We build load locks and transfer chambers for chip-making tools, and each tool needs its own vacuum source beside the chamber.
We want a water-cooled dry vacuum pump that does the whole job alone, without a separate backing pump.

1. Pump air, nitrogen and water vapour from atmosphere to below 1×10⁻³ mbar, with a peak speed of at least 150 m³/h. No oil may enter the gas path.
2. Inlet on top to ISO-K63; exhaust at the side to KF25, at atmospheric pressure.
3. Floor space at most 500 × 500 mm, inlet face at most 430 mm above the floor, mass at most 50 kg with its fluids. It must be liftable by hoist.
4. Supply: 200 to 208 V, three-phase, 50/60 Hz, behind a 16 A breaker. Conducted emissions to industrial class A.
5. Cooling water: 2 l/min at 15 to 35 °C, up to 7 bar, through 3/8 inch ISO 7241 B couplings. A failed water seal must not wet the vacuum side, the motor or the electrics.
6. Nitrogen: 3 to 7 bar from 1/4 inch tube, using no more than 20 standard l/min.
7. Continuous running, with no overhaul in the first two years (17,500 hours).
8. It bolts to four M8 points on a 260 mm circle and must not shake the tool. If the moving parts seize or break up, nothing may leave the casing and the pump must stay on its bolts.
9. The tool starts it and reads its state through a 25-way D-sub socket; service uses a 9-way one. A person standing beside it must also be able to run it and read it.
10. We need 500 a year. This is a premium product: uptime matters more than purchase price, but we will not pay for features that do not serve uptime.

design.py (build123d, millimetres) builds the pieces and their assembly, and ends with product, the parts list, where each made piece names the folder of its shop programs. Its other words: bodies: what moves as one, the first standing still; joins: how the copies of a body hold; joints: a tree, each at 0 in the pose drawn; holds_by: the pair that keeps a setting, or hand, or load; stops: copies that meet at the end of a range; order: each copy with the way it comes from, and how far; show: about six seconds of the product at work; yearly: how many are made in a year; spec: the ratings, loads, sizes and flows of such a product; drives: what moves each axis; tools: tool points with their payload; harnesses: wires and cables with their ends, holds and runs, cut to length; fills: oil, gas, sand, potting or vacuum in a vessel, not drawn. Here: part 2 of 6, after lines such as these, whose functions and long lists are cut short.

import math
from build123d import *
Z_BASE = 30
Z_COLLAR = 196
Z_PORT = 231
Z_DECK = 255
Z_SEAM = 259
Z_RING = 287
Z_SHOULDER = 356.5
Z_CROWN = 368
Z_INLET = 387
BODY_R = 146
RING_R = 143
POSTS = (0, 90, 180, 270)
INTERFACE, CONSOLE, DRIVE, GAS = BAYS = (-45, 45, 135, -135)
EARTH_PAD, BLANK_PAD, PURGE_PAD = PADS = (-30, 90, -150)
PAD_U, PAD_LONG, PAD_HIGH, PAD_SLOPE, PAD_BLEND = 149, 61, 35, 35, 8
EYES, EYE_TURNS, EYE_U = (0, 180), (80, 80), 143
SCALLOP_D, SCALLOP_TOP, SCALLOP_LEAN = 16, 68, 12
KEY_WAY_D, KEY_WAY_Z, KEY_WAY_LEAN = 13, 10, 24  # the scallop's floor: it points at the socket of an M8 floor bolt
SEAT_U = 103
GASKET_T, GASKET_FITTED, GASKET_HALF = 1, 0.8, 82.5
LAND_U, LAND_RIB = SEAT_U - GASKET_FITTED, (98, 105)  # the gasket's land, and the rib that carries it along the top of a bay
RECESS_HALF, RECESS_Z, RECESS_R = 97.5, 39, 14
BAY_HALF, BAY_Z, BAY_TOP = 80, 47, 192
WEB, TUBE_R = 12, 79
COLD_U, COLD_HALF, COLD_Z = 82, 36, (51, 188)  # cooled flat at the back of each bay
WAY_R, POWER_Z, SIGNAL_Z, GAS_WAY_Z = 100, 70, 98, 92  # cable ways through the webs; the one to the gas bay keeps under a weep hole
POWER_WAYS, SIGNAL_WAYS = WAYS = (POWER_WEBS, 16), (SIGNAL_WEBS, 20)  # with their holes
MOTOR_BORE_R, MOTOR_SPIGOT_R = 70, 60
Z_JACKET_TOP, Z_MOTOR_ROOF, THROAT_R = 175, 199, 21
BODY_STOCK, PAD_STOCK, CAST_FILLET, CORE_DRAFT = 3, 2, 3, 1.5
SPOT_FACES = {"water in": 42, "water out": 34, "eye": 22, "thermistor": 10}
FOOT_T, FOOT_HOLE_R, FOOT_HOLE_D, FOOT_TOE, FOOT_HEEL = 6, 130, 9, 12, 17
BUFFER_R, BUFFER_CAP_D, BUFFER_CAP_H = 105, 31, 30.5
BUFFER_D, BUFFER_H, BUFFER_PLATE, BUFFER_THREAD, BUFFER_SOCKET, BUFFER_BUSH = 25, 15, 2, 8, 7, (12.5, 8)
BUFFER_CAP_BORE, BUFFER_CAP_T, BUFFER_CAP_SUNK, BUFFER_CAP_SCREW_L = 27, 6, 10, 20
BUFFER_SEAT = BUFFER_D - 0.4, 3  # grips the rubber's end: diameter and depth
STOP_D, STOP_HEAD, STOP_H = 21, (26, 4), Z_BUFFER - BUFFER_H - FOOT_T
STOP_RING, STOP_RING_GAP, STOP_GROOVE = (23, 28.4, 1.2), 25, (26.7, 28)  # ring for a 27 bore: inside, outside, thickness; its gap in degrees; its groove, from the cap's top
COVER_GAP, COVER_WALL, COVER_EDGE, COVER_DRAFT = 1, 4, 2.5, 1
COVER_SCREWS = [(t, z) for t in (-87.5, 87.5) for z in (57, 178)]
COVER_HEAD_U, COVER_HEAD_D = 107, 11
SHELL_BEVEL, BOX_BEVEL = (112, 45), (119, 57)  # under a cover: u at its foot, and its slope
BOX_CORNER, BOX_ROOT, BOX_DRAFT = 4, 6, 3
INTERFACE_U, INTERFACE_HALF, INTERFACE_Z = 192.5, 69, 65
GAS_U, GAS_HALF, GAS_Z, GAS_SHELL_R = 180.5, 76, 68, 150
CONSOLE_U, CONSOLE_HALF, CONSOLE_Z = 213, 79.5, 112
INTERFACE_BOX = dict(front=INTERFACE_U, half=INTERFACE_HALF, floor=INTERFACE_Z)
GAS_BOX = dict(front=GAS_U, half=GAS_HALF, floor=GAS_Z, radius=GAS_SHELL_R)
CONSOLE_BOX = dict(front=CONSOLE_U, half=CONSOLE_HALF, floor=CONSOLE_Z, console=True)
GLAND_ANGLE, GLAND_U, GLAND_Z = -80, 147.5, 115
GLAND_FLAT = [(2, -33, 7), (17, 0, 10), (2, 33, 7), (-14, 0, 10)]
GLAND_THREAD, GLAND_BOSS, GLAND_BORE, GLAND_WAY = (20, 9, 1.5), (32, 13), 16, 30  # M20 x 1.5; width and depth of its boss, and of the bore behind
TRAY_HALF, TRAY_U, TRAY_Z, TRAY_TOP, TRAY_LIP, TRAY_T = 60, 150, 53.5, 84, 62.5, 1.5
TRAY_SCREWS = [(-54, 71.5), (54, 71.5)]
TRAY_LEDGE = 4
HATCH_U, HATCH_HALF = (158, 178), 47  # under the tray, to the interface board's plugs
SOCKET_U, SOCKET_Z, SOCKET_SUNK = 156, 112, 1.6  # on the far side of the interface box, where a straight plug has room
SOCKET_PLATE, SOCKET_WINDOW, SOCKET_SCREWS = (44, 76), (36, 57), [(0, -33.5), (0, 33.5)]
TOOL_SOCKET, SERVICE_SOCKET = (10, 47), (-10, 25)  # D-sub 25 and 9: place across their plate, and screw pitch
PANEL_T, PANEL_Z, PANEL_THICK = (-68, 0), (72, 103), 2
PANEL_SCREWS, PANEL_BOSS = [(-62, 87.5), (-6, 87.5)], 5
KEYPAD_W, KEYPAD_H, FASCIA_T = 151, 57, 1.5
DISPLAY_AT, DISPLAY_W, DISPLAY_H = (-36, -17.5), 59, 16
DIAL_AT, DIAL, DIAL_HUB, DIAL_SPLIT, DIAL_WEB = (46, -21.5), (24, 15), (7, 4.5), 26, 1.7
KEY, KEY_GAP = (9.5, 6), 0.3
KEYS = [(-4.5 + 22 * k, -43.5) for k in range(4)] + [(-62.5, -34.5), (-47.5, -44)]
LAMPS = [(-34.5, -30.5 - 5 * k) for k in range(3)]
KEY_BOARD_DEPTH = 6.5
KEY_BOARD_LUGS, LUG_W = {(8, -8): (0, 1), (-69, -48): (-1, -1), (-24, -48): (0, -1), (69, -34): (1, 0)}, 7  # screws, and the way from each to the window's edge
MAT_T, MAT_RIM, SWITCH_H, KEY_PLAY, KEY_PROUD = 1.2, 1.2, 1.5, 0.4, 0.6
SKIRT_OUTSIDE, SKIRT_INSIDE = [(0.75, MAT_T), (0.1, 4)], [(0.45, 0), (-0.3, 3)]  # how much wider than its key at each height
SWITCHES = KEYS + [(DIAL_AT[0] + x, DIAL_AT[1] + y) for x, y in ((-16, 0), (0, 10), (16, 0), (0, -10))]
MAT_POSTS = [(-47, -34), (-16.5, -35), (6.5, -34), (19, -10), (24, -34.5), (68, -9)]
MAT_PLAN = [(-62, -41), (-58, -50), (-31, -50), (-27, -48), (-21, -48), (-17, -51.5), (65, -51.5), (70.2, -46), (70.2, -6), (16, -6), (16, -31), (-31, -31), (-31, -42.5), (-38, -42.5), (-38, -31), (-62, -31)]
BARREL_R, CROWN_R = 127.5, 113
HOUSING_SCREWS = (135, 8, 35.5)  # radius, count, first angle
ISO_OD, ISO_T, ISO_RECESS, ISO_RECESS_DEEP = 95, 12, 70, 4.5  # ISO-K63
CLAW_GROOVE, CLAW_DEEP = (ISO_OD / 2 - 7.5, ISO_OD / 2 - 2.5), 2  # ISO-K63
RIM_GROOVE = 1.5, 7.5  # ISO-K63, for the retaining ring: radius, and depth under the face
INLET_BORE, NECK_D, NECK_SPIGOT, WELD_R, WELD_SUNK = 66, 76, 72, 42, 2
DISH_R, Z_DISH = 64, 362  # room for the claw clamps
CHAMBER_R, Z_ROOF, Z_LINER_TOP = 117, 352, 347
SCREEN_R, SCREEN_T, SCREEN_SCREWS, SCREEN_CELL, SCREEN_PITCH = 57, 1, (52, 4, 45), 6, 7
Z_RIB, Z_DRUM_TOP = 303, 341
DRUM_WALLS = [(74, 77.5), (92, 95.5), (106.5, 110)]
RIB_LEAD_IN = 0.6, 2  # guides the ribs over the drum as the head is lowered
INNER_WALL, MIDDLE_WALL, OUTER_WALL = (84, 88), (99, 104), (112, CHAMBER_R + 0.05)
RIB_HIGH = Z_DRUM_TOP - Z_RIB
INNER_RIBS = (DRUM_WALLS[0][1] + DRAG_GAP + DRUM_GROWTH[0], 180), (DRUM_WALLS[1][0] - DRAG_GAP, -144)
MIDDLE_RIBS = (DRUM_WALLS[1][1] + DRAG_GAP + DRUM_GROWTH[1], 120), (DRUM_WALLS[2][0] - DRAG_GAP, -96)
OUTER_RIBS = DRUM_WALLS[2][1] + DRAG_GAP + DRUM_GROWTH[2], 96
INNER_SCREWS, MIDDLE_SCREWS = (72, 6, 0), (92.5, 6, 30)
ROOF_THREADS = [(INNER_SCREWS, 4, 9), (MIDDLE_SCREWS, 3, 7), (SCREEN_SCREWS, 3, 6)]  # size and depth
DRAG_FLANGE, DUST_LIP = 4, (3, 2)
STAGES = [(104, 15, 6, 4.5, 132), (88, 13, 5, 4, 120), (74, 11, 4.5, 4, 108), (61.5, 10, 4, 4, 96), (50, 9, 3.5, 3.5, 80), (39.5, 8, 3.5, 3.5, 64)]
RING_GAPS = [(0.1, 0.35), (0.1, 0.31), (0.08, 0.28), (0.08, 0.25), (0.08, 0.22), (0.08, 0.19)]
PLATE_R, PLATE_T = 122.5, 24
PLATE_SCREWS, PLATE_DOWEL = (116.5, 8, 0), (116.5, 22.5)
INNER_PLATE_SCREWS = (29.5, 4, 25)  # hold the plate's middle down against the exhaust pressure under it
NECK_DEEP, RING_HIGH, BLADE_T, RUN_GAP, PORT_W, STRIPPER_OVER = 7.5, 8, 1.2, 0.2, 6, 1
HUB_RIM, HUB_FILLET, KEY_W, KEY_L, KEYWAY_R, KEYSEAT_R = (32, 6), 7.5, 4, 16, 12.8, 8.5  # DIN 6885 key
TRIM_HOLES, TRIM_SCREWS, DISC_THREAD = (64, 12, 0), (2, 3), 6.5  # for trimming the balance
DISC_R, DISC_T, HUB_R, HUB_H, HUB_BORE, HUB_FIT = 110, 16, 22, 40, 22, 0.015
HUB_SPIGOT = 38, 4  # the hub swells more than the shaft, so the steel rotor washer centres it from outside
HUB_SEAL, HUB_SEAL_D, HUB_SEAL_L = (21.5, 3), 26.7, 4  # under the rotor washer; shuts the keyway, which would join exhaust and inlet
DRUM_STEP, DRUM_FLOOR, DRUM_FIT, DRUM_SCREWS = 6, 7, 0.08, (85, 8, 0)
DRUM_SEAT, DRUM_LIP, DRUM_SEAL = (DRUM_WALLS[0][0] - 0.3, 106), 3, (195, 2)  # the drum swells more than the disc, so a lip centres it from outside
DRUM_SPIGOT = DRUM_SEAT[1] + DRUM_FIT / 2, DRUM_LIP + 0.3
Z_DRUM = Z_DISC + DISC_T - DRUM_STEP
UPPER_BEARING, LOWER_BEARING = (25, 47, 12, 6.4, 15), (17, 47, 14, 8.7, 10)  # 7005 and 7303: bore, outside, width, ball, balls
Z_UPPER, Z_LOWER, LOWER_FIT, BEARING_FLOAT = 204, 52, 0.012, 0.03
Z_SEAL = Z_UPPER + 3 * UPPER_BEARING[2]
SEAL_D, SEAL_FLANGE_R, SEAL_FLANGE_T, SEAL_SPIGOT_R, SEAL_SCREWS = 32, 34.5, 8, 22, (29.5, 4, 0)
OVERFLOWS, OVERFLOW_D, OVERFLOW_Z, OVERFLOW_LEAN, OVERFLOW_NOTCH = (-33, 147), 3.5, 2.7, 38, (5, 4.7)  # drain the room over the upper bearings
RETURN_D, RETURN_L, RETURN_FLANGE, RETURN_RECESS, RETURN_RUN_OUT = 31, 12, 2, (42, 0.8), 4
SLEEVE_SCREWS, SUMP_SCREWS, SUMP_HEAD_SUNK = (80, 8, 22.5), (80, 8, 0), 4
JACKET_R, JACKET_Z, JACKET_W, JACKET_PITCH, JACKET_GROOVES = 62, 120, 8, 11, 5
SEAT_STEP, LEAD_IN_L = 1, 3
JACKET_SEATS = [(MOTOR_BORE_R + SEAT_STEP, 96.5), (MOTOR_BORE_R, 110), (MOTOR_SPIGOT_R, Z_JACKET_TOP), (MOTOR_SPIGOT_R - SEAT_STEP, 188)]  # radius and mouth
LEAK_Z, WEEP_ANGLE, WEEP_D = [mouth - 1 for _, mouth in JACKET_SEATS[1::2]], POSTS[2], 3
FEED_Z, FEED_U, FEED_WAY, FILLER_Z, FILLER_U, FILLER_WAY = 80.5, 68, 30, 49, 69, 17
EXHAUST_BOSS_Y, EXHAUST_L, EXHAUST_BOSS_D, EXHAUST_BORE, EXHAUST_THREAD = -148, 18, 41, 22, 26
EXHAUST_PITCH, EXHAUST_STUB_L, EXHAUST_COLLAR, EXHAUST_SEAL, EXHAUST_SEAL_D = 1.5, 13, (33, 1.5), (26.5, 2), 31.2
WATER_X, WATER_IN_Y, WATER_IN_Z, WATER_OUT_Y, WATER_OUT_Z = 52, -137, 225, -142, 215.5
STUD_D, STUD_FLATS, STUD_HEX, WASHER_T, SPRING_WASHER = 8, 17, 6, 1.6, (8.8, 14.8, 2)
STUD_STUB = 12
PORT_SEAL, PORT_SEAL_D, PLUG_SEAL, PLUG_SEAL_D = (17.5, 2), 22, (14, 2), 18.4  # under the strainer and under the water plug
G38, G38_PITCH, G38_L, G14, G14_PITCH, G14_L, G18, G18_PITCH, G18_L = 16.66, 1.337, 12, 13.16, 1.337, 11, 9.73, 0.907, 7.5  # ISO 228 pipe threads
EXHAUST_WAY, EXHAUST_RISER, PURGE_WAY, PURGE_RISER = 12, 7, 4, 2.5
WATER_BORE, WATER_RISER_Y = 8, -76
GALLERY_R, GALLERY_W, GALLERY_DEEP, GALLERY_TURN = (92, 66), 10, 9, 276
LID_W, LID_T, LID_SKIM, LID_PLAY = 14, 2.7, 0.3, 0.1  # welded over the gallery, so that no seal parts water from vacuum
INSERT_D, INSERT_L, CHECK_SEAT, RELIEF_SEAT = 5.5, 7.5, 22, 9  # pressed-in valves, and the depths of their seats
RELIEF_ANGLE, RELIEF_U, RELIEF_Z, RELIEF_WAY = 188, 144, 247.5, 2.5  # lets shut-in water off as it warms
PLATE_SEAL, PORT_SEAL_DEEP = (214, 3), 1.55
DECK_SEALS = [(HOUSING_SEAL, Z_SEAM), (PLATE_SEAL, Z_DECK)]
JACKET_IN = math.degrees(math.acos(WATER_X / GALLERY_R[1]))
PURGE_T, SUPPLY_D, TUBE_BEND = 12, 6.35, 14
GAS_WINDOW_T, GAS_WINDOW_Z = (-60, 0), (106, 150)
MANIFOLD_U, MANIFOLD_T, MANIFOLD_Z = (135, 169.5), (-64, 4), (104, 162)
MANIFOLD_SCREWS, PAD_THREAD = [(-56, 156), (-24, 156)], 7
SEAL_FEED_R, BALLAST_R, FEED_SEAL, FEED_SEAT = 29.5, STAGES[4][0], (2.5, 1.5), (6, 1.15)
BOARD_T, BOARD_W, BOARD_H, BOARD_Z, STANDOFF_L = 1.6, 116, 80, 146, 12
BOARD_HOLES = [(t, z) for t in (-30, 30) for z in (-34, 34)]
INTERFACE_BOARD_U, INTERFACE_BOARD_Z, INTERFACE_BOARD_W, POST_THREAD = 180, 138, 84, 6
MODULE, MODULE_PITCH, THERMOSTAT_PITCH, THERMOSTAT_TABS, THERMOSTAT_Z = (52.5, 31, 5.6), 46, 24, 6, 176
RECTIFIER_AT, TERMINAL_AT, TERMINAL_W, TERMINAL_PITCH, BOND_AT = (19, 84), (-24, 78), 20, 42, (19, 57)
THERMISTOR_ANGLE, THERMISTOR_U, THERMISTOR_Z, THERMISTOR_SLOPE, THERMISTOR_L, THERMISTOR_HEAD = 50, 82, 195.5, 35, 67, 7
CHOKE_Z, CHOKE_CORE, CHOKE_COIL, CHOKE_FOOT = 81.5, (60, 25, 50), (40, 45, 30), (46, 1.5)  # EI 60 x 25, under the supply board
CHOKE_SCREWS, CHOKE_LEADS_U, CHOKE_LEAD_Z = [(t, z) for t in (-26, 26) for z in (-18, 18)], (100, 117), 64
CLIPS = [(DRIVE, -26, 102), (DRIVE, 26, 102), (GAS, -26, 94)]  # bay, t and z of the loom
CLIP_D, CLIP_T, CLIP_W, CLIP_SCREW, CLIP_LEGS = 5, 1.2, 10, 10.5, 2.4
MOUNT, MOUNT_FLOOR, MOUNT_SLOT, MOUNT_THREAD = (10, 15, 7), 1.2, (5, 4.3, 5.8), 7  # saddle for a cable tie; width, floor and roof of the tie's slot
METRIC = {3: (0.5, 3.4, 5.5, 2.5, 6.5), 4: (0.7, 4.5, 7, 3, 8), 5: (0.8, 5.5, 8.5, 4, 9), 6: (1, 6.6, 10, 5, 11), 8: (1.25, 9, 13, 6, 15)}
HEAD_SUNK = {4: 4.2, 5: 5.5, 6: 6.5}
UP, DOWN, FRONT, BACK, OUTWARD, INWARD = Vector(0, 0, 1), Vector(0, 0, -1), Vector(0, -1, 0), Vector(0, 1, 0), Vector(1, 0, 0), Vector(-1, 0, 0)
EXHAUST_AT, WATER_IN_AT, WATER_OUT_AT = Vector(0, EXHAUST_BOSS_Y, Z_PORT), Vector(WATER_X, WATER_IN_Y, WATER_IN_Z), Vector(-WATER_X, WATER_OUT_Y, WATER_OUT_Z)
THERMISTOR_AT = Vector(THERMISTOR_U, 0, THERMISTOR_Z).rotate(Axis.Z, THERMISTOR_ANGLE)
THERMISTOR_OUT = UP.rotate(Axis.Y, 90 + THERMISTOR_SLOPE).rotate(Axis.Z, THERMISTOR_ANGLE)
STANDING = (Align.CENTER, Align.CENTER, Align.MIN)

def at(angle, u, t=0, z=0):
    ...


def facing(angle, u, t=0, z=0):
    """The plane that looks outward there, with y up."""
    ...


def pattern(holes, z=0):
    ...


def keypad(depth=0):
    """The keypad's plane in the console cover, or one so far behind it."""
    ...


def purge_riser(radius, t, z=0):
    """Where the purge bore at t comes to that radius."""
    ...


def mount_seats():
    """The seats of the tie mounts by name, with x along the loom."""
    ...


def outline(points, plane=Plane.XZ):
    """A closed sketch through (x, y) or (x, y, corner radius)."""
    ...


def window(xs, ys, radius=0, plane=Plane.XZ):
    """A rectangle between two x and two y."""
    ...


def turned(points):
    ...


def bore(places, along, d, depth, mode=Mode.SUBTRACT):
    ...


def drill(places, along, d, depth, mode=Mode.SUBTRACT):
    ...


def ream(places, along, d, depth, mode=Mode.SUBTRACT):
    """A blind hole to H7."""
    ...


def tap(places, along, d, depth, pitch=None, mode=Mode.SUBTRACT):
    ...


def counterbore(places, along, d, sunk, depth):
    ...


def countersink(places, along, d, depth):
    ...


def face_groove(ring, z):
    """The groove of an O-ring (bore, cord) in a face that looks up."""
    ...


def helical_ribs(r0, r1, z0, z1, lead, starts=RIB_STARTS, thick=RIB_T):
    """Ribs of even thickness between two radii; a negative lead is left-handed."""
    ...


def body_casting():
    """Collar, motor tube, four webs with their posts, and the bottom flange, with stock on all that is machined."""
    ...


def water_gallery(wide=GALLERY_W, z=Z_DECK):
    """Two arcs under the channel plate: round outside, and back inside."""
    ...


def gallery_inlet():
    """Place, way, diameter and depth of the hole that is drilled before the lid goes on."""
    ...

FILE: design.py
def body_holes():
    """The holes of the body in the order of their cutting: feature, places, way and sizes."""
    last_channel, riser = Vector(0, -STAGES[-1][0], Z_DECK), at(JACKET_IN + 180, GALLERY_R[1], 0, Z_JACKET_TOP)
    holes = [
        # exhaust: seal recess, M26 x 1.5 and the bore from the last channel
        (bore, [EXHAUST_AT], BACK, EXHAUST_SEAL_D, PORT_SEAL_DEEP),
        (tap, [EXHAUST_AT], BACK, EXHAUST_THREAD, EXHAUST_STUB_L + 2, EXHAUST_PITCH),
        (drill, [EXHAUST_AT], BACK, EXHAUST_WAY, last_channel.Y - EXHAUST_BOSS_Y + 2.5),
        (drill, [last_channel], DOWN, EXHAUST_RISER, Z_DECK - Z_PORT),
        # water: spot faces, seal recess and G3/8 ports
        (bore, [WATER_IN_AT + FRONT * 10], BACK, SPOT_FACES["water in"], 10),
        (bore, [WATER_OUT_AT + FRONT * 10], BACK, SPOT_FACES["water out"], 10),
        (bore, [WATER_IN_AT], BACK, PORT_SEAL_D, PORT_SEAL_DEEP),
        (tap, [WATER_IN_AT, WATER_OUT_AT], BACK, G38, G38_L + 2, G38_PITCH),
        # in under the gallery, from there down to the motor jacket, out from that, and to the relief valve
        (drill, [WATER_IN_AT], BACK, WATER_BORE, WATER_RISER_Y - WATER_IN_Y + 5),
        (drill, [at(JACKET_IN, GALLERY_R[1], 0, Z_JACKET_TOP)], UP, WATER_BORE - 1, Z_DECK - GALLERY_DEEP - Z_JACKET_TOP + 0.5),
        (drill, [WATER_OUT_AT], BACK, WATER_BORE, riser.Y - WATER_OUT_Y + 5),
        (drill, [riser], UP, WATER_BORE - 1, WATER_OUT_Z - Z_JACKET_TOP),
        (ream, [at(RELIEF_ANGLE, RELIEF_U, 0, RELIEF_Z)], at(RELIEF_ANGLE, -1), INSERT_D, RELIEF_SEAT),
        (drill, [at(RELIEF_ANGLE, RELIEF_U, 0, RELIEF_Z)], at(RELIEF_ANGLE, -1), RELIEF_WAY, RELIEF_U - GALLERY_R[0]),
        # weep holes from the floors of the jacket's leak grooves, through a web to the face of its post
        (drill, [at(WEEP_ANGLE, BODY_R, 0, z - 1) for z in LEAK_Z], at(WEEP_ANGLE, -1), WEEP_D, BODY_R - MOTOR_SPIGOT_R + 1),
        # earth stud
        (tap, [at(EARTH_PAD, PAD_U, 0, Z_PORT)], at(EARTH_PAD, -1), STUD_D, STUD_STUB + 2),
        # screws and dowel on the deck and under the flange
        (tap, pattern(HOUSING_SCREWS, Z_SEAM), DOWN, 6, 15.5),
        (tap, pattern(PLATE_SCREWS, Z_DECK), DOWN, 5, 13),
        (tap, pattern(INNER_PLATE_SCREWS, Z_DECK - SEAL_FLANGE_T), DOWN, 5, 10),
        (tap, pattern(SEAL_SCREWS, Z_DECK - SEAL_FLANGE_T), DOWN, 4, 7.5),
        (ream, [at(PLATE_DOWEL[1], PLATE_DOWEL[0], 0, Z_DECK)], DOWN, 5, 10),
        (tap, pattern(SLEEVE_SCREWS, Z_BASE), UP, 6, 10),
        (bore, [at(angle, BUFFER_R, 0, Z_BASE) for angle in POSTS], UP, BUFFER_CAP_D, BUFFER_CAP_SUNK),
        (tap, [at(angle, BUFFER_R, 0, Z_BASE + BUFFER_CAP_SUNK) for angle in POSTS], UP, BUFFER_THREAD, BUFFER_CAP_SCREW_L - BUFFER_CAP_T + 2),
        # the thermistor's tip lies 3.5 from the upper bearings' seat
        (bore, [THERMISTOR_AT + THERMISTOR_OUT * 12], -THERMISTOR_OUT, SPOT_FACES["thermistor"], 12),
        (tap, [THERMISTOR_AT], -THERMISTOR_OUT, 4, 7.5),
        (drill, [THERMISTOR_AT], -THERMISTOR_OUT, 3.1, THERMISTOR_L + 0.3),
        # ways to the motor feedthrough, the oil filler and the mains gland
        (bore, [at(DRIVE, SEAT_U, 0, FEED_Z)], at(DRIVE, -1), FEED_WAY, SEAT_U - JACKET_R),
        (bore, [at(GAS, SEAT_U, 0, FILLER_Z)], at(GAS, -1), FILLER_WAY, SEAT_U - JACKET_R),
        (bore, [at(GLAND_ANGLE, GLAND_U - 6, 0, GLAND_Z)], at(GLAND_ANGLE, -1), GLAND_BORE, 25),
        (tap, [at(INTERFACE, COLD_U, *place) for place in (RECTIFIER_AT, BOND_AT)], at(INTERFACE, -1), 4, 8),
        (tap, [at(CONSOLE, COLD_U, t, CHOKE_Z + z) for t, z in CHOKE_SCREWS], at(CONSOLE, -1), 4, 10),
    ]
    for radius, t in ((SEAL_FEED_R, PURGE_T), (BALLAST_R, -PURGE_T)):  # purge: G1/8 ports, with seats for the check valves and bores to the shaft seal and the fifth channel
        port, inward = at(PURGE_PAD, PAD_U, t, Z_PORT), at(PURGE_PAD, -1)
        holes += [(tap, [port], inward, G18, 10, G18_PITCH), (ream, [port], inward, INSERT_D, CHECK_SEAT), (drill, [port], inward, PURGE_WAY, (purge_riser(radius, t, Z_PORT) - port).length + 1.5),
                  (drill, [purge_riser(radius, t, Z_DECK)], DOWN, PURGE_RISER, Z_DECK - Z_PORT)]
    for angle in EYES:
        holes += [(bore, [at(angle, EYE_U + 5, 0, Z_PORT)], at(angle, -1), SPOT_FACES["eye"], 5), (tap, [at(angle, EYE_U, 0, Z_PORT)], at(angle, -1), 8, 15)]
    for angle in POSTS:  # a scallop in each post lets a ball-ended key reach the floor bolt
        lean, key = (UP.rotate(Axis.Y, degrees).rotate(Axis.Z, angle) for degrees in (SCALLOP_LEAN, KEY_WAY_LEAN))
        holes += [(bore, [at(angle, BODY_R + SCALLOP_D / 2, 0, SCALLOP_TOP) - lean * 45], lean, SCALLOP_D, 50), (bore, [at(angle, FOOT_HOLE_R, 0, KEY_WAY_Z) + key * 15], key, KEY_WAY_D, 50)]
    for angle in OVERFLOWS:  # from over the upper bearings down into the dome
        way = DOWN.rotate(Axis.Y, -OVERFLOW_LEAN).rotate(Axis.Z, angle)
        holes += [(drill, [at(angle, UPPER_BEARING[1] / 2, 0, Z_SEAL + OVERFLOW_Z) - way * 3], way, OVERFLOW_D, 48)]
    for webs, d in WAYS:  # cable ways
        holes += [(bore, [at(angle, WAY_R, -WEB, z)], at(angle, 0, 1), d, 2 * WEB) for angle, z in webs.items()]
    for seat in mount_seats().values():
        holes += [(tap, [seat.origin], -seat.z_dir, 3, MOUNT_THREAD)]
    for bay, t, z in CLIPS:
        holes += [(tap, [at(bay, COLD_U, t, z - CLIP_SCREW)], at(bay, -1), 4, 9)]
    board = [(t, BOARD_Z + z) for t, z in BOARD_HOLES]
    on_cold_flat = {
        INTERFACE: board + [(TERMINAL_AT[0], TERMINAL_AT[1] + s * TERMINAL_PITCH / 2) for s in (-1, 1)],
        CONSOLE: board,
        DRIVE: board + [(s * MODULE_PITCH / 2, BOARD_Z) for s in (-1, 1)],
        GAS: [(s * THERMOSTAT_PITCH / 2, THERMOSTAT_Z) for s in (-1, 1)],
    }
    for angle in BAYS:
        holes += [(tap, [at(angle, LAND_U, t, z) for t, z in COVER_SCREWS], at(angle, -1), 5, 9), (tap, [at(angle, COLD_U, t, z) for t, z in on_cold_flat[angle]], at(angle, -1), 3, 7)]
    return holes


def body_bores():
    """Radius and floor of the steps about the axis, from below and from above."""
    seat, flange = UPPER_BEARING[1] / 2, Z_DECK - SEAL_FLANGE_T
    radii, mouths = zip(*JACKET_SEATS)
    below = list(zip((radii[0] + SEAT_STEP, *radii), (*mouths, Z_MOTOR_ROOF)))  # widest where the O-rings pass the side holes
    above = [(PLATE_R + 0.25, Z_DECK), (SEAL_FLANGE_R + 0.25, flange), (seat + 2, flange - 1.15), (seat, Z_UPPER - RETURN_FLANGE), (THROAT_R, Z_MOTOR_ROOF - 1)]
    return below, above


def body_pockets():
    """Cover seat and cold flat of a bay: floor, half width, heights and corner radius."""
    return [(LAND_U, RECESS_HALF, (RECESS_Z, Z_COLLAR), RECESS_R), (COLD_U, COLD_HALF + 14, COLD_Z, 10)]


def make_body():
    below, above = body_bores()
    with BuildPart() as body:
        add(body_casting())
        revolve(window((0, 2 * BODY_R), (Z_BASE, Z_SEAM)), Axis.Z, mode=Mode.INTERSECT)
        for angle, u in [(pad, PAD_U) for pad in PADS] + [(-90, -EXHAUST_BOSS_Y)]:
            split(bisect_by=facing(angle, u), keep=Keep.BOTTOM)
        pockets = [window((-half, half), heights, radius, facing(angle, u)).face() for u, half, heights, radius in body_pockets() for angle in BAYS]
        extrude(pockets, BODY_R, mode=Mode.SUBTRACT)
        with BuildSketch(Plane.XZ):  # bores, their lead-ins, and grooves for O-rings
            add([window((0, radius), sorted((face, floor)), 0, Plane.XY) for face, steps in ((Z_BASE, below), (Z_SEAM, above)) for radius, floor in steps])
            add([outline([(0, z), (radius + SEAT_STEP, z), (radius, z + LEAD_IN_L), (0, z + LEAD_IN_L)], Plane.XY) for radius, z in JACKET_SEATS])
            add([Plane.XZ.to_local_coords(face_groove(*seal)) for seal in DECK_SEALS])
        revolve(axis=Axis.Z, mode=Mode.SUBTRACT)
        for wide, deep in ((LID_W, LID_T), (GALLERY_W, GALLERY_DEEP)):
            extrude(water_gallery(wide), deep, dir=DOWN, mode=Mode.SUBTRACT)
        add([feature(*sizes, mode=Mode.PRIVATE) for feature, *sizes in [(drill, *gallery_inlet()), *body_holes()]], mode=Mode.SUBTRACT)
    return body.part


def make_gallery_lid():
    with BuildPart() as lid:
        extrude(water_gallery(LID_W - LID_PLAY, 0), LID_T, dir=UP)
    return lid.part


def make_foot():
    reach = FOOT_HOLE_R - BUFFER_R
    lean = math.degrees(math.acos((FOOT_HEEL - FOOT_TOE) / reach))
    heel, toe = at(lean, FOOT_HEEL), at(lean, FOOT_TOE) + Vector(reach, 0)
    with BuildPart() as foot:
        with BuildSketch():
            with BuildLine():
                Line(heel, toe)
                ThreePointArc(toe, (reach + FOOT_TOE, 0), (toe.X, -toe.Y))
                Line((toe.X, -toe.Y), (heel.X, -heel.Y))
                ThreePointArc((heel.X, -heel.Y), (-FOOT_HEEL, 0), heel)
            make_face()
        extrude(amount=FOOT_T)
        bore([(reach, 0, 0)], UP, FOOT_HOLE_D, FOOT_T)
        countersink([(0, 0, 0)], UP, BUFFER_THREAD, FOOT_T)
    return foot.part


def make_buffer_cap():
    """Spigoted into the body, and screwed tight up its empty bore. If the rotor seizes, its skirt bears on the buffer stop and its ring holds that in; z points down."""
    r, inside, seat, mouth = BUFFER_CAP_D / 2 - 0.05, BUFFER_CAP_BORE / 2, BUFFER_SEAT[0] / 2, BUFFER_CAP_T + BUFFER_SEAT[1]
    with BuildPart() as cap:
        revolve(outline([(0, 0), (r, 0, 0.5), (r, BUFFER_CAP_H, 0.5), (inside, BUFFER_CAP_H), (inside, mouth + 1.5), (seat, mouth), (seat, BUFFER_CAP_T, 0.5), (0, BUFFER_CAP_T)]), Axis.Z)
        countersink([(0, 0, BUFFER_CAP_T)], DOWN, BUFFER_THREAD, BUFFER_CAP_T)
        revolve(window((0, STOP_RING[1] / 2), STOP_GROOVE), Axis.Z, mode=Mode.SUBTRACT)
    return cap.part


def make_buffer_stop():
    """Stands between foot and buffer. Its head floats in the cap, 0.5 clear of the skirt and 1.8 over the ring."""
    eye, r, head, under = METRIC[BUFFER_THREAD][1] / 2, STOP_D / 2, STOP_HEAD[0] / 2, STOP_H - STOP_HEAD[1]
    with BuildPart() as stop:
        revolve(outline([(eye, 0), (r, 0), (r, under, 0.5), (head, under), (head, STOP_H), (eye, STOP_H)]), Axis.Z)
    return stop.part


def make_upper_housing():
    ring, shoulder, crown, dish, roof, liner = (z - Z_SEAM for z in (Z_RING, Z_SHOULDER, Z_CROWN, Z_DISH, Z_ROOF, Z_LINER_TOP))
    spigot = Z_DECK + PLATE_T + 1 - Z_SEAM
    with BuildPart() as housing:
        revolve(outline([
            (0, 0), (RING_R - 0.6, 0), (RING_R, 0.6), (RING_R, ring, 3), (BARREL_R, ring, 1), (BARREL_R, shoulder, 7), (CROWN_R, shoulder, 1), (CROWN_R, crown, 3),
            (DISH_R + 3, crown), (DISH_R - 3, dish), (0, dish)]), Axis.Z)
        # register on the channel plate, pumping chamber, room for the weld, and the neck's seat
        revolve(outline([
            (0, 0), (PLATE_R + 0.6, 0), (PLATE_R, 1.5), (PLATE_R, spigot), (CHAMBER_R + 0.5, spigot), (CHAMBER_R, spigot + 2), (CHAMBER_R, liner), (OUTER_WALL[0], liner),
            (OUTER_WALL[0], roof, 0.8), (WELD_R + WELD_SUNK, roof), (WELD_R, roof + WELD_SUNK), (NECK_SPIGOT / 2, roof + WELD_SUNK), (NECK_SPIGOT / 2, dish), (0, dish)]), Axis.Z, mode=Mode.SUBTRACT)
        counterbore(pattern(HOUSING_SCREWS, ring), DOWN, 6, HEAD_SUNK[6], ring)
        for holes, d, deep in ROOF_THREADS:
            tap(pattern(holes, roof), UP, d, deep)
    return housing.part


def make_inlet_neck():
    """ISO-K63 stub, welded into the crown from the vacuum side."""
    top, end = Z_INLET - Z_DISH, Z_ROOF + WELD_SUNK - Z_DISH
    spigot, back, recess = NECK_SPIGOT / 2 - 0.05, top - ISO_T, top - ISO_RECESS_DEEP
    with BuildPart() as neck:
        revolve(outline([
            (INLET_BORE / 2, end), (spigot, end), (spigot, 0), (NECK_D / 2, 0), (NECK_D / 2, back), (ISO_OD / 2, back, 0.5), (ISO_OD / 2, top, 1),
            (ISO_RECESS / 2, top), (ISO_RECESS / 2, recess), (INLET_BORE / 2, recess)]), Axis.Z)
        revolve(window(CLAW_GROOVE, (back, back + CLAW_DEEP)), Axis.Z, mode=Mode.SUBTRACT)
        with Locations((0, 0, top - RIM_GROOVE[1])):
            Torus(ISO_OD / 2, RIM_GROOVE[0], mode=Mode.SUBTRACT)
    return neck.part


# Covers: x is u, y is t, z the height over the floor


def cover_plan(radius, front, half, draft):
    """The curved shell with a box on it, seen from above."""
    root = half + (front - SEAT_U) * math.tan(math.radians(draft))
    with BuildSketch() as plan:
        Circle(radius)
        add(outline([(SEAT_U, -root), (front, -half, BOX_CORNER), (front, half, BOX_CORNER), (SEAT_U, root)], Plane.XY))
        fillet([v for v in plan.vertices() if abs(math.hypot(v.X, v.Y) - radius) < 0.01 and v.X > SEAT_U], BOX_ROOT)
    return plan.sketch


def bevel_plane(bevel, inset=0):
    """The slope under a cover; the cover lies above it."""
    foot, slope = bevel
    return Plane((foot, 0, RECESS_Z), z_dir=UP.rotate(Axis.Y, -slope)).offset(inset)


def console_chin(inset=0):
    """The face under the keypad's lower edge; the console lies above it."""
    return Plane(keypad().from_local_coords((0, -KEYPAD_H - 5.5)), x_dir=BACK, z_dir=keypad().y_dir).offset(inset)

def cover_blank(radius=BODY_R, front=None, half=None, floor=None, console=False):
    """The outside of a cover, drafted along x."""
    edge, drop = RECESS_HALF - COVER_GAP, math.tan(math.radians(BOX_DRAFT))
    with BuildPart() as blank:
        if front:
            extrude(cover_plan(radius, front + 10 * console, half, BOX_DRAFT / (1 + console)), Z_COLLAR)
            with BuildPart(mode=Mode.SUBTRACT) as under:  # all that lies under the box
                extrude(outline([(0, 0), (front + 20, 0), (front + 20, floor + 20 * drop), (0, floor - front * drop)]), edge + 5, both=True)
                if console:
                    extrude(window((-edge - 5, edge + 5), (-edge, edge), 0, console_chin()), -60)
                    Cylinder(radius, Z_COLLAR, align=STANDING, rotation=(0, 0, 180), mode=Mode.SUBTRACT)
                else:
                    split(bisect_by=bevel_plane(BOX_BEVEL), keep=Keep.BOTTOM)
                    fillet(under.edges().filter_by(Axis.Y).sort_by(Axis.Z)[-2], BOX_ROOT)
        else:
            Cylinder(radius, Z_COLLAR, align=STANDING, rotation=(0, 0, 180))
        rim = window((-edge, edge), (RECESS_Z + COVER_GAP, Z_COLLAR - COVER_GAP), RECESS_R - COVER_GAP, facing(0, SEAT_U))
        extrude(rim, CONSOLE_U + 15 - SEAT_U, taper=COVER_DRAFT, mode=Mode.INTERSECT)
        if console:
            split(bisect_by=keypad(), keep=Keep.BOTTOM)
            fillet([e for e in blank.edges().filter_by(Axis.Y) if e.center().X > radius and e.center().Z > floor + 5], BOX_CORNER)
        rounded = [e for e in outside_corners(blank.part) if e.center().X > SEAT_U + 0.1 and not (console and abs(e.center().Z - floor) < 6)]
        fillet(rounded, COVER_EDGE)
        if console or not front:
            split(bisect_by=bevel_plane(SHELL_BEVEL))
    return blank.part


def outside_corners(part):
    """The sharp convex edges of a solid."""
    corners = []
    for edge in part.edges():
        faces = [f for f in part.faces() if any(edge.is_same(e) for e in f.edges())]
        if len(faces) == 2:
            a, b = (f.normal_at(edge @ 0.5) for f in faces)
            if a.get_angle(b) > 10 and not part.is_inside(edge @ 0.5 + (a - b).normalized() * 0.05):
                corners.append(edge)
    return corners


def cover_room(ramps, radius=BODY_R, front=None, half=None, floor=None, console=False):
    """The hollow behind a cover, as its sand stands in the mould. Each of the ramps fills a corner."""
    back, drop = SEAT_U - PAD_STOCK, math.tan(math.radians(BOX_DRAFT))
    with BuildPart() as room:
        Cylinder(radius - COVER_WALL, Z_COLLAR, align=STANDING, rotation=(0, 0, 180))
        split(bisect_by=bevel_plane(BOX_BEVEL if front and not console else SHELL_BEVEL, COVER_WALL))
        if front:
            with BuildPart():
                wide, tip = half - COVER_WALL, front - COVER_WALL
                root = wide + (tip - back) * drop / (1 + console)
                extrude(outline([(back, -root), (tip, -wide), (tip, wide), (back, root)], Plane.XY), Z_COLLAR)
                split(bisect_by=Plane((tip, 0, floor + COVER_WALL), z_dir=(-drop, 0, 1)))
                if console:
                    split(bisect_by=keypad(KEY_BOARD_DEPTH), keep=Keep.BOTTOM)
                    split(bisect_by=console_chin(COVER_WALL))
        mouth = window((-BAY_HALF, BAY_HALF), (BAY_Z, Z_COLLAR - COVER_GAP - COVER_WALL), 0, facing(0, back))
        extrude(mouth, CONSOLE_U - back, taper=CORE_DRAFT, mode=Mode.INTERSECT)
        for ramp in ramps:
            add(ramp, mode=Mode.SUBTRACT)
        fillet([e for e in outside_corners(room.part) if e.center().X > back + 0.1], CAST_FILLET)
    return room.part


def cover_shell(*ramps, **box):
    """A cover as cast, with stock on its seat."""
    with BuildPart() as shell:
        add(cover_blank(**box))
        extrude(shell.faces().sort_by(Axis.X)[0], PAD_STOCK, taper=-CORE_DRAFT)
        add(cover_room(ramps, **box), mode=Mode.SUBTRACT)
    return shell.part


def cover_seat():
    """The seat is faced, and takes four sunk screws."""
    split(bisect_by=facing(0, SEAT_U))
    bore([(SEAT_U, *place) for place in COVER_SCREWS], OUTWARD, METRIC[5][1], COVER_HEAD_U - SEAT_U)
    bore([(COVER_HEAD_U, *place) for place in COVER_SCREWS], OUTWARD, COVER_HEAD_D, CONSOLE_U)


def cast_bosses(places, d, wall):
    """Drafted bosses on the inside of a cover's front, blended into it at that u."""
    length = wall - places[0][0]
    root = d / 2 + 0.05 * length
    boss = turned([(0, 0), (d / 2, 0), (root, length, 2), (root + 2.5, length), (root + 2.5, length + 1), (0, length + 1)])
    add([facing(0, *place).location * boss for place in places])


def gasket_rims():
    """Half width, heights and corner radius of the gasket's outline and of its window."""
    top = Z_COLLAR - COVER_GAP
    return (RECESS_HALF - COVER_GAP, (RECESS_Z + COVER_GAP, top), RECESS_R - COVER_GAP), (GASKET_HALF, (BAY_Z, top - COVER_WALL), 5)


def make_cover_gasket():
    """Keeps drips and condensate out of a bay; x is t, y the height over the floor."""
    with BuildPart() as gasket:
        for (half, heights, radius), mode in zip(gasket_rims(), (Mode.ADD, Mode.SUBTRACT)):
            extrude(window((-half, half), heights, radius, Plane.XY), GASKET_T, mode=mode)
        bore(COVER_SCREWS, UP, METRIC[5][1], GASKET_T)
    return gasket.part


def make_drive_cover():
    with BuildPart() as cover:
        add(cover_shell())
        cover_seat()
    return cover.part


def gland_seat():
    return facing(GLAND_ANGLE - INTERFACE, GLAND_U, 0, GLAND_Z)


def interface_posts(stock=0):
    return [(INTERFACE_BOARD_U - stock, t, INTERFACE_BOARD_Z + z) for t, z in BOARD_HOLES]


def tray_seat():
    return window((-TRAY_HALF - 0.5, TRAY_HALF + 0.5), (TRAY_Z, TRAY_TOP + 0.5), 2, facing(0, INTERFACE_U))


def tray_hatch():
    return window(HATCH_U, (-HATCH_HALF, HATCH_HALF), 5, Plane.XY.offset(TRAY_LIP))


def socket_seat():
    """The sunk seat of the socket plate on the box's drafted side, with y up."""
    side, t = 90 - BOX_DRAFT, INTERFACE_HALF + (INTERFACE_U - SOCKET_U) * math.tan(math.radians(BOX_DRAFT))
    return Plane((SOCKET_U, t, SOCKET_Z), x_dir=at(side, 0, 1), z_dir=at(side, 1)).offset(-SOCKET_SUNK)


def socket_outline(size, grow=0, plane=None):
    return window(*[(-long / 2 - grow, long / 2 + grow) for long in size], 3.5 + grow, plane or socket_seat())


def interface_casting():
    wall, (wide, deep), top = INTERFACE_U - COVER_WALL, GLAND_BOSS, TRAY_SCREWS[0][1] + 4
    with BuildPart() as boss:  # behind the gland
        extrude(window((-RECESS_HALF, 0), (GLAND_Z - wide / 2, GLAND_Z + wide / 2), 0, facing(0, SEAT_U)), BODY_R - SEAT_U, taper=-BOX_DRAFT)
        split(bisect_by=gland_seat().offset(-deep))
        split(bisect_by=Plane((BODY_R - 10, -INTERFACE_HALF), z_dir=FRONT.rotate(Axis.Z, -20)))
    with BuildPart() as ledge:  # for the tray's screws
        extrude(outline([(wall - TRAY_LEDGE, TRAY_Z), (wall - TRAY_LEDGE, top, 6), (INTERFACE_U, top + 12), (INTERFACE_U, TRAY_Z)]), BAY_HALF, both=True)
    with BuildPart() as casting:
        add(cover_shell(boss.part, ledge.part, **INTERFACE_BOX))
        extrude(outline(GLAND_FLAT, gland_seat()), -3, taper=-40)
        add(gland_seat().location * turned([(0, -1), (13, -1), (11, 1), (0, 1)]))  # stock under the gland
        cast_bosses(interface_posts(PAD_STOCK), 8, wall)
    return casting.part


def make_interface_cover():
    gland = gland_seat()
    with BuildPart() as cover:
        add(interface_casting())
        cover_seat()
        extrude(outline(GLAND_FLAT, gland), 25, mode=Mode.SUBTRACT)
        tap([gland.origin], -gland.z_dir, *GLAND_THREAD)
        bore([gland.origin], -gland.z_dir, GLAND_BORE, GLAND_WAY)
        extrude(tray_seat(), -TRAY_T, mode=Mode.SUBTRACT)
        bore([(INTERFACE_U, *place) for place in TRAY_SCREWS], INWARD, 4, COVER_WALL + TRAY_LEDGE)
        extrude(tray_hatch(), 2 * COVER_WALL, mode=Mode.SUBTRACT)
        extrude(socket_outline(SOCKET_PLATE, 0.5), SOCKET_SUNK + 1, mode=Mode.SUBTRACT)
        extrude(socket_outline(SOCKET_WINDOW), -COVER_WALL, mode=Mode.SUBTRACT)
        bore([socket_seat().from_local_coords(place) for place in SOCKET_SCREWS], -socket_seat().z_dir, METRIC[3][1], COVER_WALL)
        bore(interface_posts(), INWARD, 10, PAD_STOCK)
        tap(interface_posts(), OUTWARD, 3, POST_THREAD)
    return cover.part


def manifold_pad(u, grow=0):
    return window((MANIFOLD_T[0] - grow, MANIFOLD_T[1] + grow), (MANIFOLD_Z[0] - 2 - grow, MANIFOLD_Z[1] + grow), 4 + grow, facing(0, u))


def gas_windows():
    """Seat of the panel, the hatch behind it, and the window for the fittings, with their depths."""
    face = facing(0, GAS_U)
    hatch = window((PANEL_T[0] + 14, PANEL_T[1] - 14), (PANEL_Z[0] + 5, PANEL_Z[1] - 5), 3, face)
    return [(window(PANEL_T, PANEL_Z, 2, face), PANEL_THICK), (hatch, COVER_WALL + 1), (window(GAS_WINDOW_T, GAS_WINDOW_Z, 3, face), GAS_U - MANIFOLD_U[1] + 1)]


def gas_casting():
    wall, pad = GAS_U - COVER_WALL, MANIFOLD_U[1] - PAD_STOCK
    with BuildPart() as casting:
        add(cover_shell(**GAS_BOX))
        extrude(manifold_pad(pad), wall - pad, taper=-BOX_DRAFT)
        fillet(casting.faces().filter_by(Plane.YZ).filter_by_position(Axis.X, wall - 0.1, wall + 0.1)[0].inner_wires()[0].edges(), CAST_FILLET)
        cast_bosses([(wall - PANEL_BOSS, *place) for place in PANEL_SCREWS], 8, wall)
    return casting.part


def make_gas_cover():
    with BuildPart() as cover:
        add(gas_casting())
        cover_seat()
        extrude(manifold_pad(MANIFOLD_U[1], 1), -PAD_STOCK, mode=Mode.SUBTRACT)
        tap([(MANIFOLD_U[1], *place) for place in MANIFOLD_SCREWS], OUTWARD, 4, PAD_THREAD)
        for rim, deep in gas_windows():
            extrude(rim, -deep, mode=Mode.SUBTRACT)
        bore([(GAS_U, *place) for place in PANEL_SCREWS], INWARD, 3, COVER_WALL + PANEL_BOSS)
    return cover.part


def fascia_seat():
    return window((-KEYPAD_W / 2 - 0.3, KEYPAD_W / 2 + 0.3), (-KEYPAD_H - 0.3, 0.3), 2, keypad())


def key_board_lugs(grow=0):
    with BuildSketch() as lugs:
        for place, way in KEY_BOARD_LUGS.items():
            with Locations(Vector(place) + Vector(way) * LUG_W):
                RectangleRounded(*[LUG_W * (1 + 2 * abs(c)) + 2 * grow for c in way], LUG_W / 2 + grow - 0.1)
    return lugs.sketch


def keypad_window():
    """Under the fascia, with lugs for the control board."""
    half = KEYPAD_W / 2 - 2
    with BuildSketch(keypad()) as opening:
        add(window((-half, half), (-KEYPAD_H + 4, -4), 0, Plane.XY))
        add(key_board_lugs(), mode=Mode.SUBTRACT)
        fillet([v for v in opening.vertices() if abs(v.X) > half - 0.01 or abs(v.Y + KEYPAD_H / 2) > KEYPAD_H / 2 - 4.01], 3)
    return opening.sketch


def make_console_cover():
    with BuildPart() as cover:
        add(cover_shell(**CONSOLE_BOX))
        cover_seat()
        extrude(fascia_seat(), -FASCIA_T, mode=Mode.SUBTRACT)
        extrude(keypad_window(), -KEY_BOARD_DEPTH - 0.5, mode=Mode.SUBTRACT)
        bore([keypad().from_local_coords(place) for place in KEY_BOARD_LUGS], -keypad().z_dir, 3, KEY_BOARD_DEPTH)
    return cover.part


def key_shapes(grow=0):
    """Six oval keys, and four more in a ring."""
    with BuildSketch() as keys:
        with Locations(DIAL_AT):
            Ellipse(DIAL[0] + grow, DIAL[1] + grow)
            Ellipse(DIAL_HUB[0] - grow, DIAL_HUB[1] - grow, mode=Mode.SUBTRACT)
            if DIAL_WEB > 2 * grow:
                for turn in (DIAL_SPLIT, -DIAL_SPLIT):
                    Rectangle(3 * DIAL[0], DIAL_WEB - 2 * grow, rotation=turn, mode=Mode.SUBTRACT)
        with Locations(KEYS):
            Ellipse(KEY[0] + grow, KEY[1] + grow)
    return keys.sketch


def make_fascia():
    with BuildPart() as fascia:
        with BuildSketch():
            add(window((-KEYPAD_W / 2, KEYPAD_W / 2), (-KEYPAD_H, 0), 1.5, Plane.XY))
            add(key_shapes(KEY_GAP), mode=Mode.SUBTRACT)
            with Locations(DISPLAY_AT):
                RectangleRounded(DISPLAY_W, DISPLAY_H, 0.5, mode=Mode.SUBTRACT)
            with Locations(LAMPS):
                Circle(1.5, mode=Mode.SUBTRACT)
        extrude(amount=FASCIA_T)
    return fascia.part


def key_ovals():
    return [(place, KEY) for place in KEYS] + [(DIAL_AT, DIAL)]


def oval(place, size, grow, z):
    with BuildSketch(Plane((*place, z))) as sketch:
        Ellipse(size[0] + grow, size[1] + grow)
    return sketch.sketch


def make_key_mat():
    """Each key stands on a thin skirt, with a plunger over its switch; the ring of four rocks as one. Only the keys are seen."""
    under, foot, roof = KEY_BOARD_DEPTH - FASCIA_T, SKIRT_OUTSIDE[1][1], SKIRT_INSIDE[1][1]
    with BuildPart() as mat:
        with BuildSketch():
            Polygon(*MAT_PLAN, align=None)
            add(key_board_lugs(0.3), mode=Mode.SUBTRACT)
            add([oval(*key, MAT_RIM, 0) for key in key_ovals()])
        extrude(amount=MAT_T)
        for key in key_ovals():
            loft([oval(*key, *level) for level in SKIRT_OUTSIDE])
            loft([oval(*key, *level) for level in SKIRT_INSIDE], mode=Mode.SUBTRACT)
        extrude(Pos(0, 0, foot) * key_shapes(), KEY_BOARD_DEPTH + KEY_PROUD - foot)
        for root, tip in ((roof, 0), (foot, under)):  # the ring's pivot, which also props the fascia's hub
            loft([oval(DIAL_AT, DIAL_HUB, -1.2, root), oval(DIAL_AT, DIAL_HUB, -1.5, tip)])
        add([Pos(*place) * turned([(0, SWITCH_H + KEY_PLAY), (1.4, SWITCH_H + KEY_PLAY), (1.8, roof), (0, roof)]) for place in SWITCHES])
        add([Pos(*place) * turned([(0, MAT_T), (1.8, MAT_T), (1.4, under), (0, under)]) for place in MAT_POSTS])  # the fascia holds it down by these
    return mat.part


def socket_shell(pitch, grow=0):
    """The D of a D-sub socket whose screws stand pitch apart."""
    half, high = pitch / 2 - 4 + grow, 4 + grow
    return [(-high, -half, 2), (high, -half + 1.4, 2), (high, half - 1.4, 2), (-high, half, 2)]


def make_socket_plate():
    with BuildPart() as plate:
        extrude(socket_outline(SOCKET_PLATE, 0, Plane.XY), TRAY_T)
        bore(SOCKET_SCREWS, UP, METRIC[3][1], TRAY_T)
        for x, pitch in (TOOL_SOCKET, SERVICE_SOCKET):
            extrude(outline(socket_shell(pitch, 0.4), Plane((x, 0, 0))), TRAY_T, mode=Mode.SUBTRACT)
            bore([(x, s * pitch / 2) for s in (-1, 1)], UP, METRIC[3][1], TRAY_T)
    return plate.part


def make_connector_tray():
    deep, front, lip, t = INTERFACE_U - TRAY_U, TRAY_TOP - TRAY_Z, TRAY_LIP - TRAY_Z, TRAY_T
    with BuildPart() as tray:
        extrude(outline([(0, lip), (0, 0, 2 * t), (deep, 0, 2 * t), (deep, front), (deep - t, front), (deep - t, t, t), (t, t, t), (t, lip)]), TRAY_HALF, both=True)
        fillet(tray.edges().filter_by(Axis.X).group_by(Axis.Z)[-1], 1.5)
        side = outline([(TRAY_HALF, 0), (TRAY_HALF + 3 * t, 0, 2 * t), (TRAY_HALF + 3 * t, lip), (TRAY_HALF + 2 * t, lip), (TRAY_HALF + 2 * t, t, t), (TRAY_HALF, t)], Plane.YZ.offset(2 * t + 0.5))
        for flange in (side, side.mirror(Plane.XZ)):
            extrude(flange, deep - 4 * t - 1, dir=(1, 0, 0))
        bore([(deep, y, z - TRAY_Z) for y, z in TRAY_SCREWS], (-1, 0, 0), 4.5, t)
    return tray.part


def make_gas_panel():
    with BuildPart() as panel:
        extrude(window((PANEL_T[0] + 0.3, PANEL_T[1] - 0.3), (0.3, PANEL_Z[1] - PANEL_Z[0] - 0.3), 2, Plane.XY), PANEL_THICK)
        countersink([(t, z - PANEL_Z[0], PANEL_THICK) for t, z in PANEL_SCREWS], DOWN, 3, PANEL_THICK)
    return panel.part


# Drag stages


def ribbed_wall(grooved, wall, top, inner, outer=None):
    """A tube with helical ribs inside and, if given, outside. Before it is grooved, they are plain bands."""
    tips, (lead, long) = (inner[0], outer[0] if outer else wall[1] + 1), RIB_LEAD_IN
    with BuildPart() as tube:
        revolve(window(wall, (-2, top)), Axis.Z)
        for radii, ribs in (((tips[0] - 0.5, wall[0] + 1), inner), ((wall[1] - 1, tips[1] + 0.5), outer)):
            if ribs and grooved:
                add(helical_ribs(*radii, -1, RIB_HIGH, ribs[1]))
            elif ribs:
                revolve(window(radii, (-1, RIB_HIGH)), Axis.Z)
        revolve(outline([(tips[0] + lead, 0), (tips[1] - lead, 0), (tips[1], long), (tips[1], top + 1), (tips[0], top + 1), (tips[0], long)]), Axis.Z, mode=Mode.INTERSECT)
    return tube.part


def make_inner_drag_stator(grooved=True):
    top = Z_ROOF - Z_RIB
    with BuildPart() as stator:
        add(ribbed_wall(grooved, INNER_WALL, top, *INNER_RIBS))
        revolve(window((INNER_SCREWS[0] - 8, INNER_WALL[0] + 1), (top - DRAG_FLANGE, top)), Axis.Z)
        countersink(pattern(INNER_SCREWS, top - DRAG_FLANGE), UP, 4, DRAG_FLANGE)
    return stator.part


def make_middle_drag_stator(grooved=True):
    """Its flange centres in the housing, and centres the inner stator."""
    top = Z_ROOF - Z_RIB
    with BuildPart() as stator:
        add(ribbed_wall(grooved, MIDDLE_WALL, top, *MIDDLE_RIBS))
        rim = OUTER_WALL[0] - 0.03
        revolve(outline([(INNER_WALL[1] + 0.03, top - DRAG_FLANGE), (rim, top - DRAG_FLANGE), (rim, top - 1), (rim - 1, top), (INNER_WALL[1] + 0.03, top)]), Axis.Z)
        countersink(pattern(MIDDLE_SCREWS, top - DRAG_FLANGE), UP, 3, DRAG_FLANGE)
    return stator.part


def make_outer_drag_stator(grooved=True):
    top, outside = Z_LINER_TOP - Z_RIB, OUTER_WALL[1]
    with BuildPart() as stator:
        add(ribbed_wall(grooved, OUTER_WALL, top, OUTER_RIBS))
        revolve(outline([(outside - 0.6, top), (outside, top - 2), (outside + 1, top - 2), (outside + 1, top)]), Axis.Z, mode=Mode.SUBTRACT)  # lead-in
    return stator.part


def make_rotor_drum():
    top, (spigot, shoulder) = Z_DRUM_TOP - Z_DRUM, DRUM_SPIGOT
    (a0, a1), (b0, b1), (c0, c1) = DRUM_WALLS
    lip, under = a0 - DUST_LIP[0], top - DUST_LIP[1]
    with BuildPart() as drum:
        revolve(outline([
            (a0, 0.5), (a0 + 0.5, 0), (spigot - 0.3, 0), (spigot, 0.6), (spigot, shoulder), (c1, shoulder), (c1, top), (c0, top), (c0, DRUM_FLOOR, 2), (b1, DRUM_FLOOR, 2), (b1, top), (b0, top),
            (b0, DRUM_FLOOR, 2), (a1, DRUM_FLOOR, 2), (a1, top), (lip, top), (lip, under), (a0, under)]), Axis.Z)  # the lip inside catches dust
        counterbore(pattern(DRUM_SCREWS, DRUM_FLOOR), DOWN, 4, HEAD_SUNK[4], DRUM_FLOOR)
    return drum.part


def make_inlet_screen():
    with BuildPart() as screen:
        with BuildSketch():
            Circle(SCREEN_R)
            cells = [at(0, SCREEN_PITCH * i) + at(60, SCREEN_PITCH * j) for i in range(-5, 6) for j in range(-5, 6)]
            with Locations([cell for cell in cells if cell.length < INLET_BORE / 2 - 2]):
                RegularPolygon(SCREEN_CELL / 2, 6, major_radius=False, rotation=30, mode=Mode.SUBTRACT)
            with Locations(pattern(SCREEN_SCREWS)):
                Circle(METRIC[3][1] / 2, mode=Mode.SUBTRACT)
        extrude(amount=SCREEN_T)
    return screen.part


# Regenerative stages


def blade(width):
    """A blade's section: flat sides, and a concave face that leads clockwise."""
    half, bow = width / 2, width / 5
    with BuildSketch() as section:
        with BuildLine():
            ThreePointArc((-half, 0), (0, bow), (half, 0))
            Line((half, 0), (half, BLADE_T))
            ThreePointArc((half, BLADE_T), (0, bow + BLADE_T), (-half, BLADE_T))
            Line((-half, BLADE_T), (-half, 0))
        make_face()
    return section.sketch


def placed_blade(stage):
    """The section of a ring's first blade, a little wider than the ring."""
    radius, _, width, *_ = stage
    return Pos(radius, 0.3, -RING_HIGH) * blade(width + 0.4)


def disc_profile(underside, stock=0):
    """The rotor disc's half section, with that stock under it. The hub's rim takes a puller."""
    lip, (rim_r, rim_t), eye, gland = DISC_T - DRUM_STEP + DRUM_LIP, HUB_RIM, HUB_BORE / 2, HUB_SEAL_D / 2
    spigot, shoulder = (HUB_SPIGOT[0] + HUB_FIT) / 2, HUB_H - HUB_SPIGOT[1]
    return [
        (eye, 0.5), (eye + 0.5 + stock, -stock), *underside, (DISC_R, -stock), (DISC_R, lip), (DRUM_SEAT[0], lip), (DRUM_SEAT[0], DISC_T),
        (HUB_R, DISC_T, HUB_FILLET), (HUB_R, shoulder - rim_t, 2), (rim_r, shoulder - rim_t), (rim_r, shoulder, 2), (spigot, shoulder), (spigot, HUB_H - 0.5), (spigot - 0.5, HUB_H),
        (gland + 0.5, HUB_H), (gland, HUB_H - 1), (gland, HUB_H - HUB_SEAL_L), (eye, HUB_H - HUB_SEAL_L)]


def make_rotor_disc():
    rings = [p for r, _, w, *_ in reversed(STAGES) for p in ((r - w / 2, 0), (r - w / 2, -RING_HIGH), (r + w / 2, -RING_HIGH), (r + w / 2, 0))]
    blades = []
    for stage in STAGES:
        radius, _, width, high, count = stage
        with BuildPart() as one:
            extrude(placed_blade(stage), high, dir=DOWN)
            revolve(window((radius - width / 2, radius + width / 2), (-RING_HIGH - high, 0)), Axis.Z, mode=Mode.INTERSECT)
        blades += [Rot(0, 0, 360 * k / count) * one.part.solid() for k in range(count)]
    with BuildPart() as disc:
        revolve(outline(disc_profile(rings)), Axis.Z)
        revolve(window(DRUM_SEAT, (DISC_T - DRUM_STEP, DISC_T)), Axis.Z, mode=Mode.SUBTRACT)
        revolve(face_groove(DRUM_SEAL, DISC_T - DRUM_STEP), Axis.Z, mode=Mode.SUBTRACT)
        tap(pattern(DRUM_SCREWS, DISC_T - DRUM_STEP) + pattern(TRIM_HOLES, DISC_T), DOWN, 4, DISC_THREAD)
        extrude(window((-KEY_W / 2, KEY_W / 2), (0, KEYWAY_R), 0, Plane.XY), HUB_H, mode=Mode.SUBTRACT)
    return disc.part.fuse(*blades, glue=True)


def ring_slot(stage):
    """The radii of the slot that a ring runs in."""
    (radius, _, width, *_), (inside, outside) = STAGES[stage], RING_GAPS[stage]
    return radius - width / 2 - inside, radius + width / 2 + outside
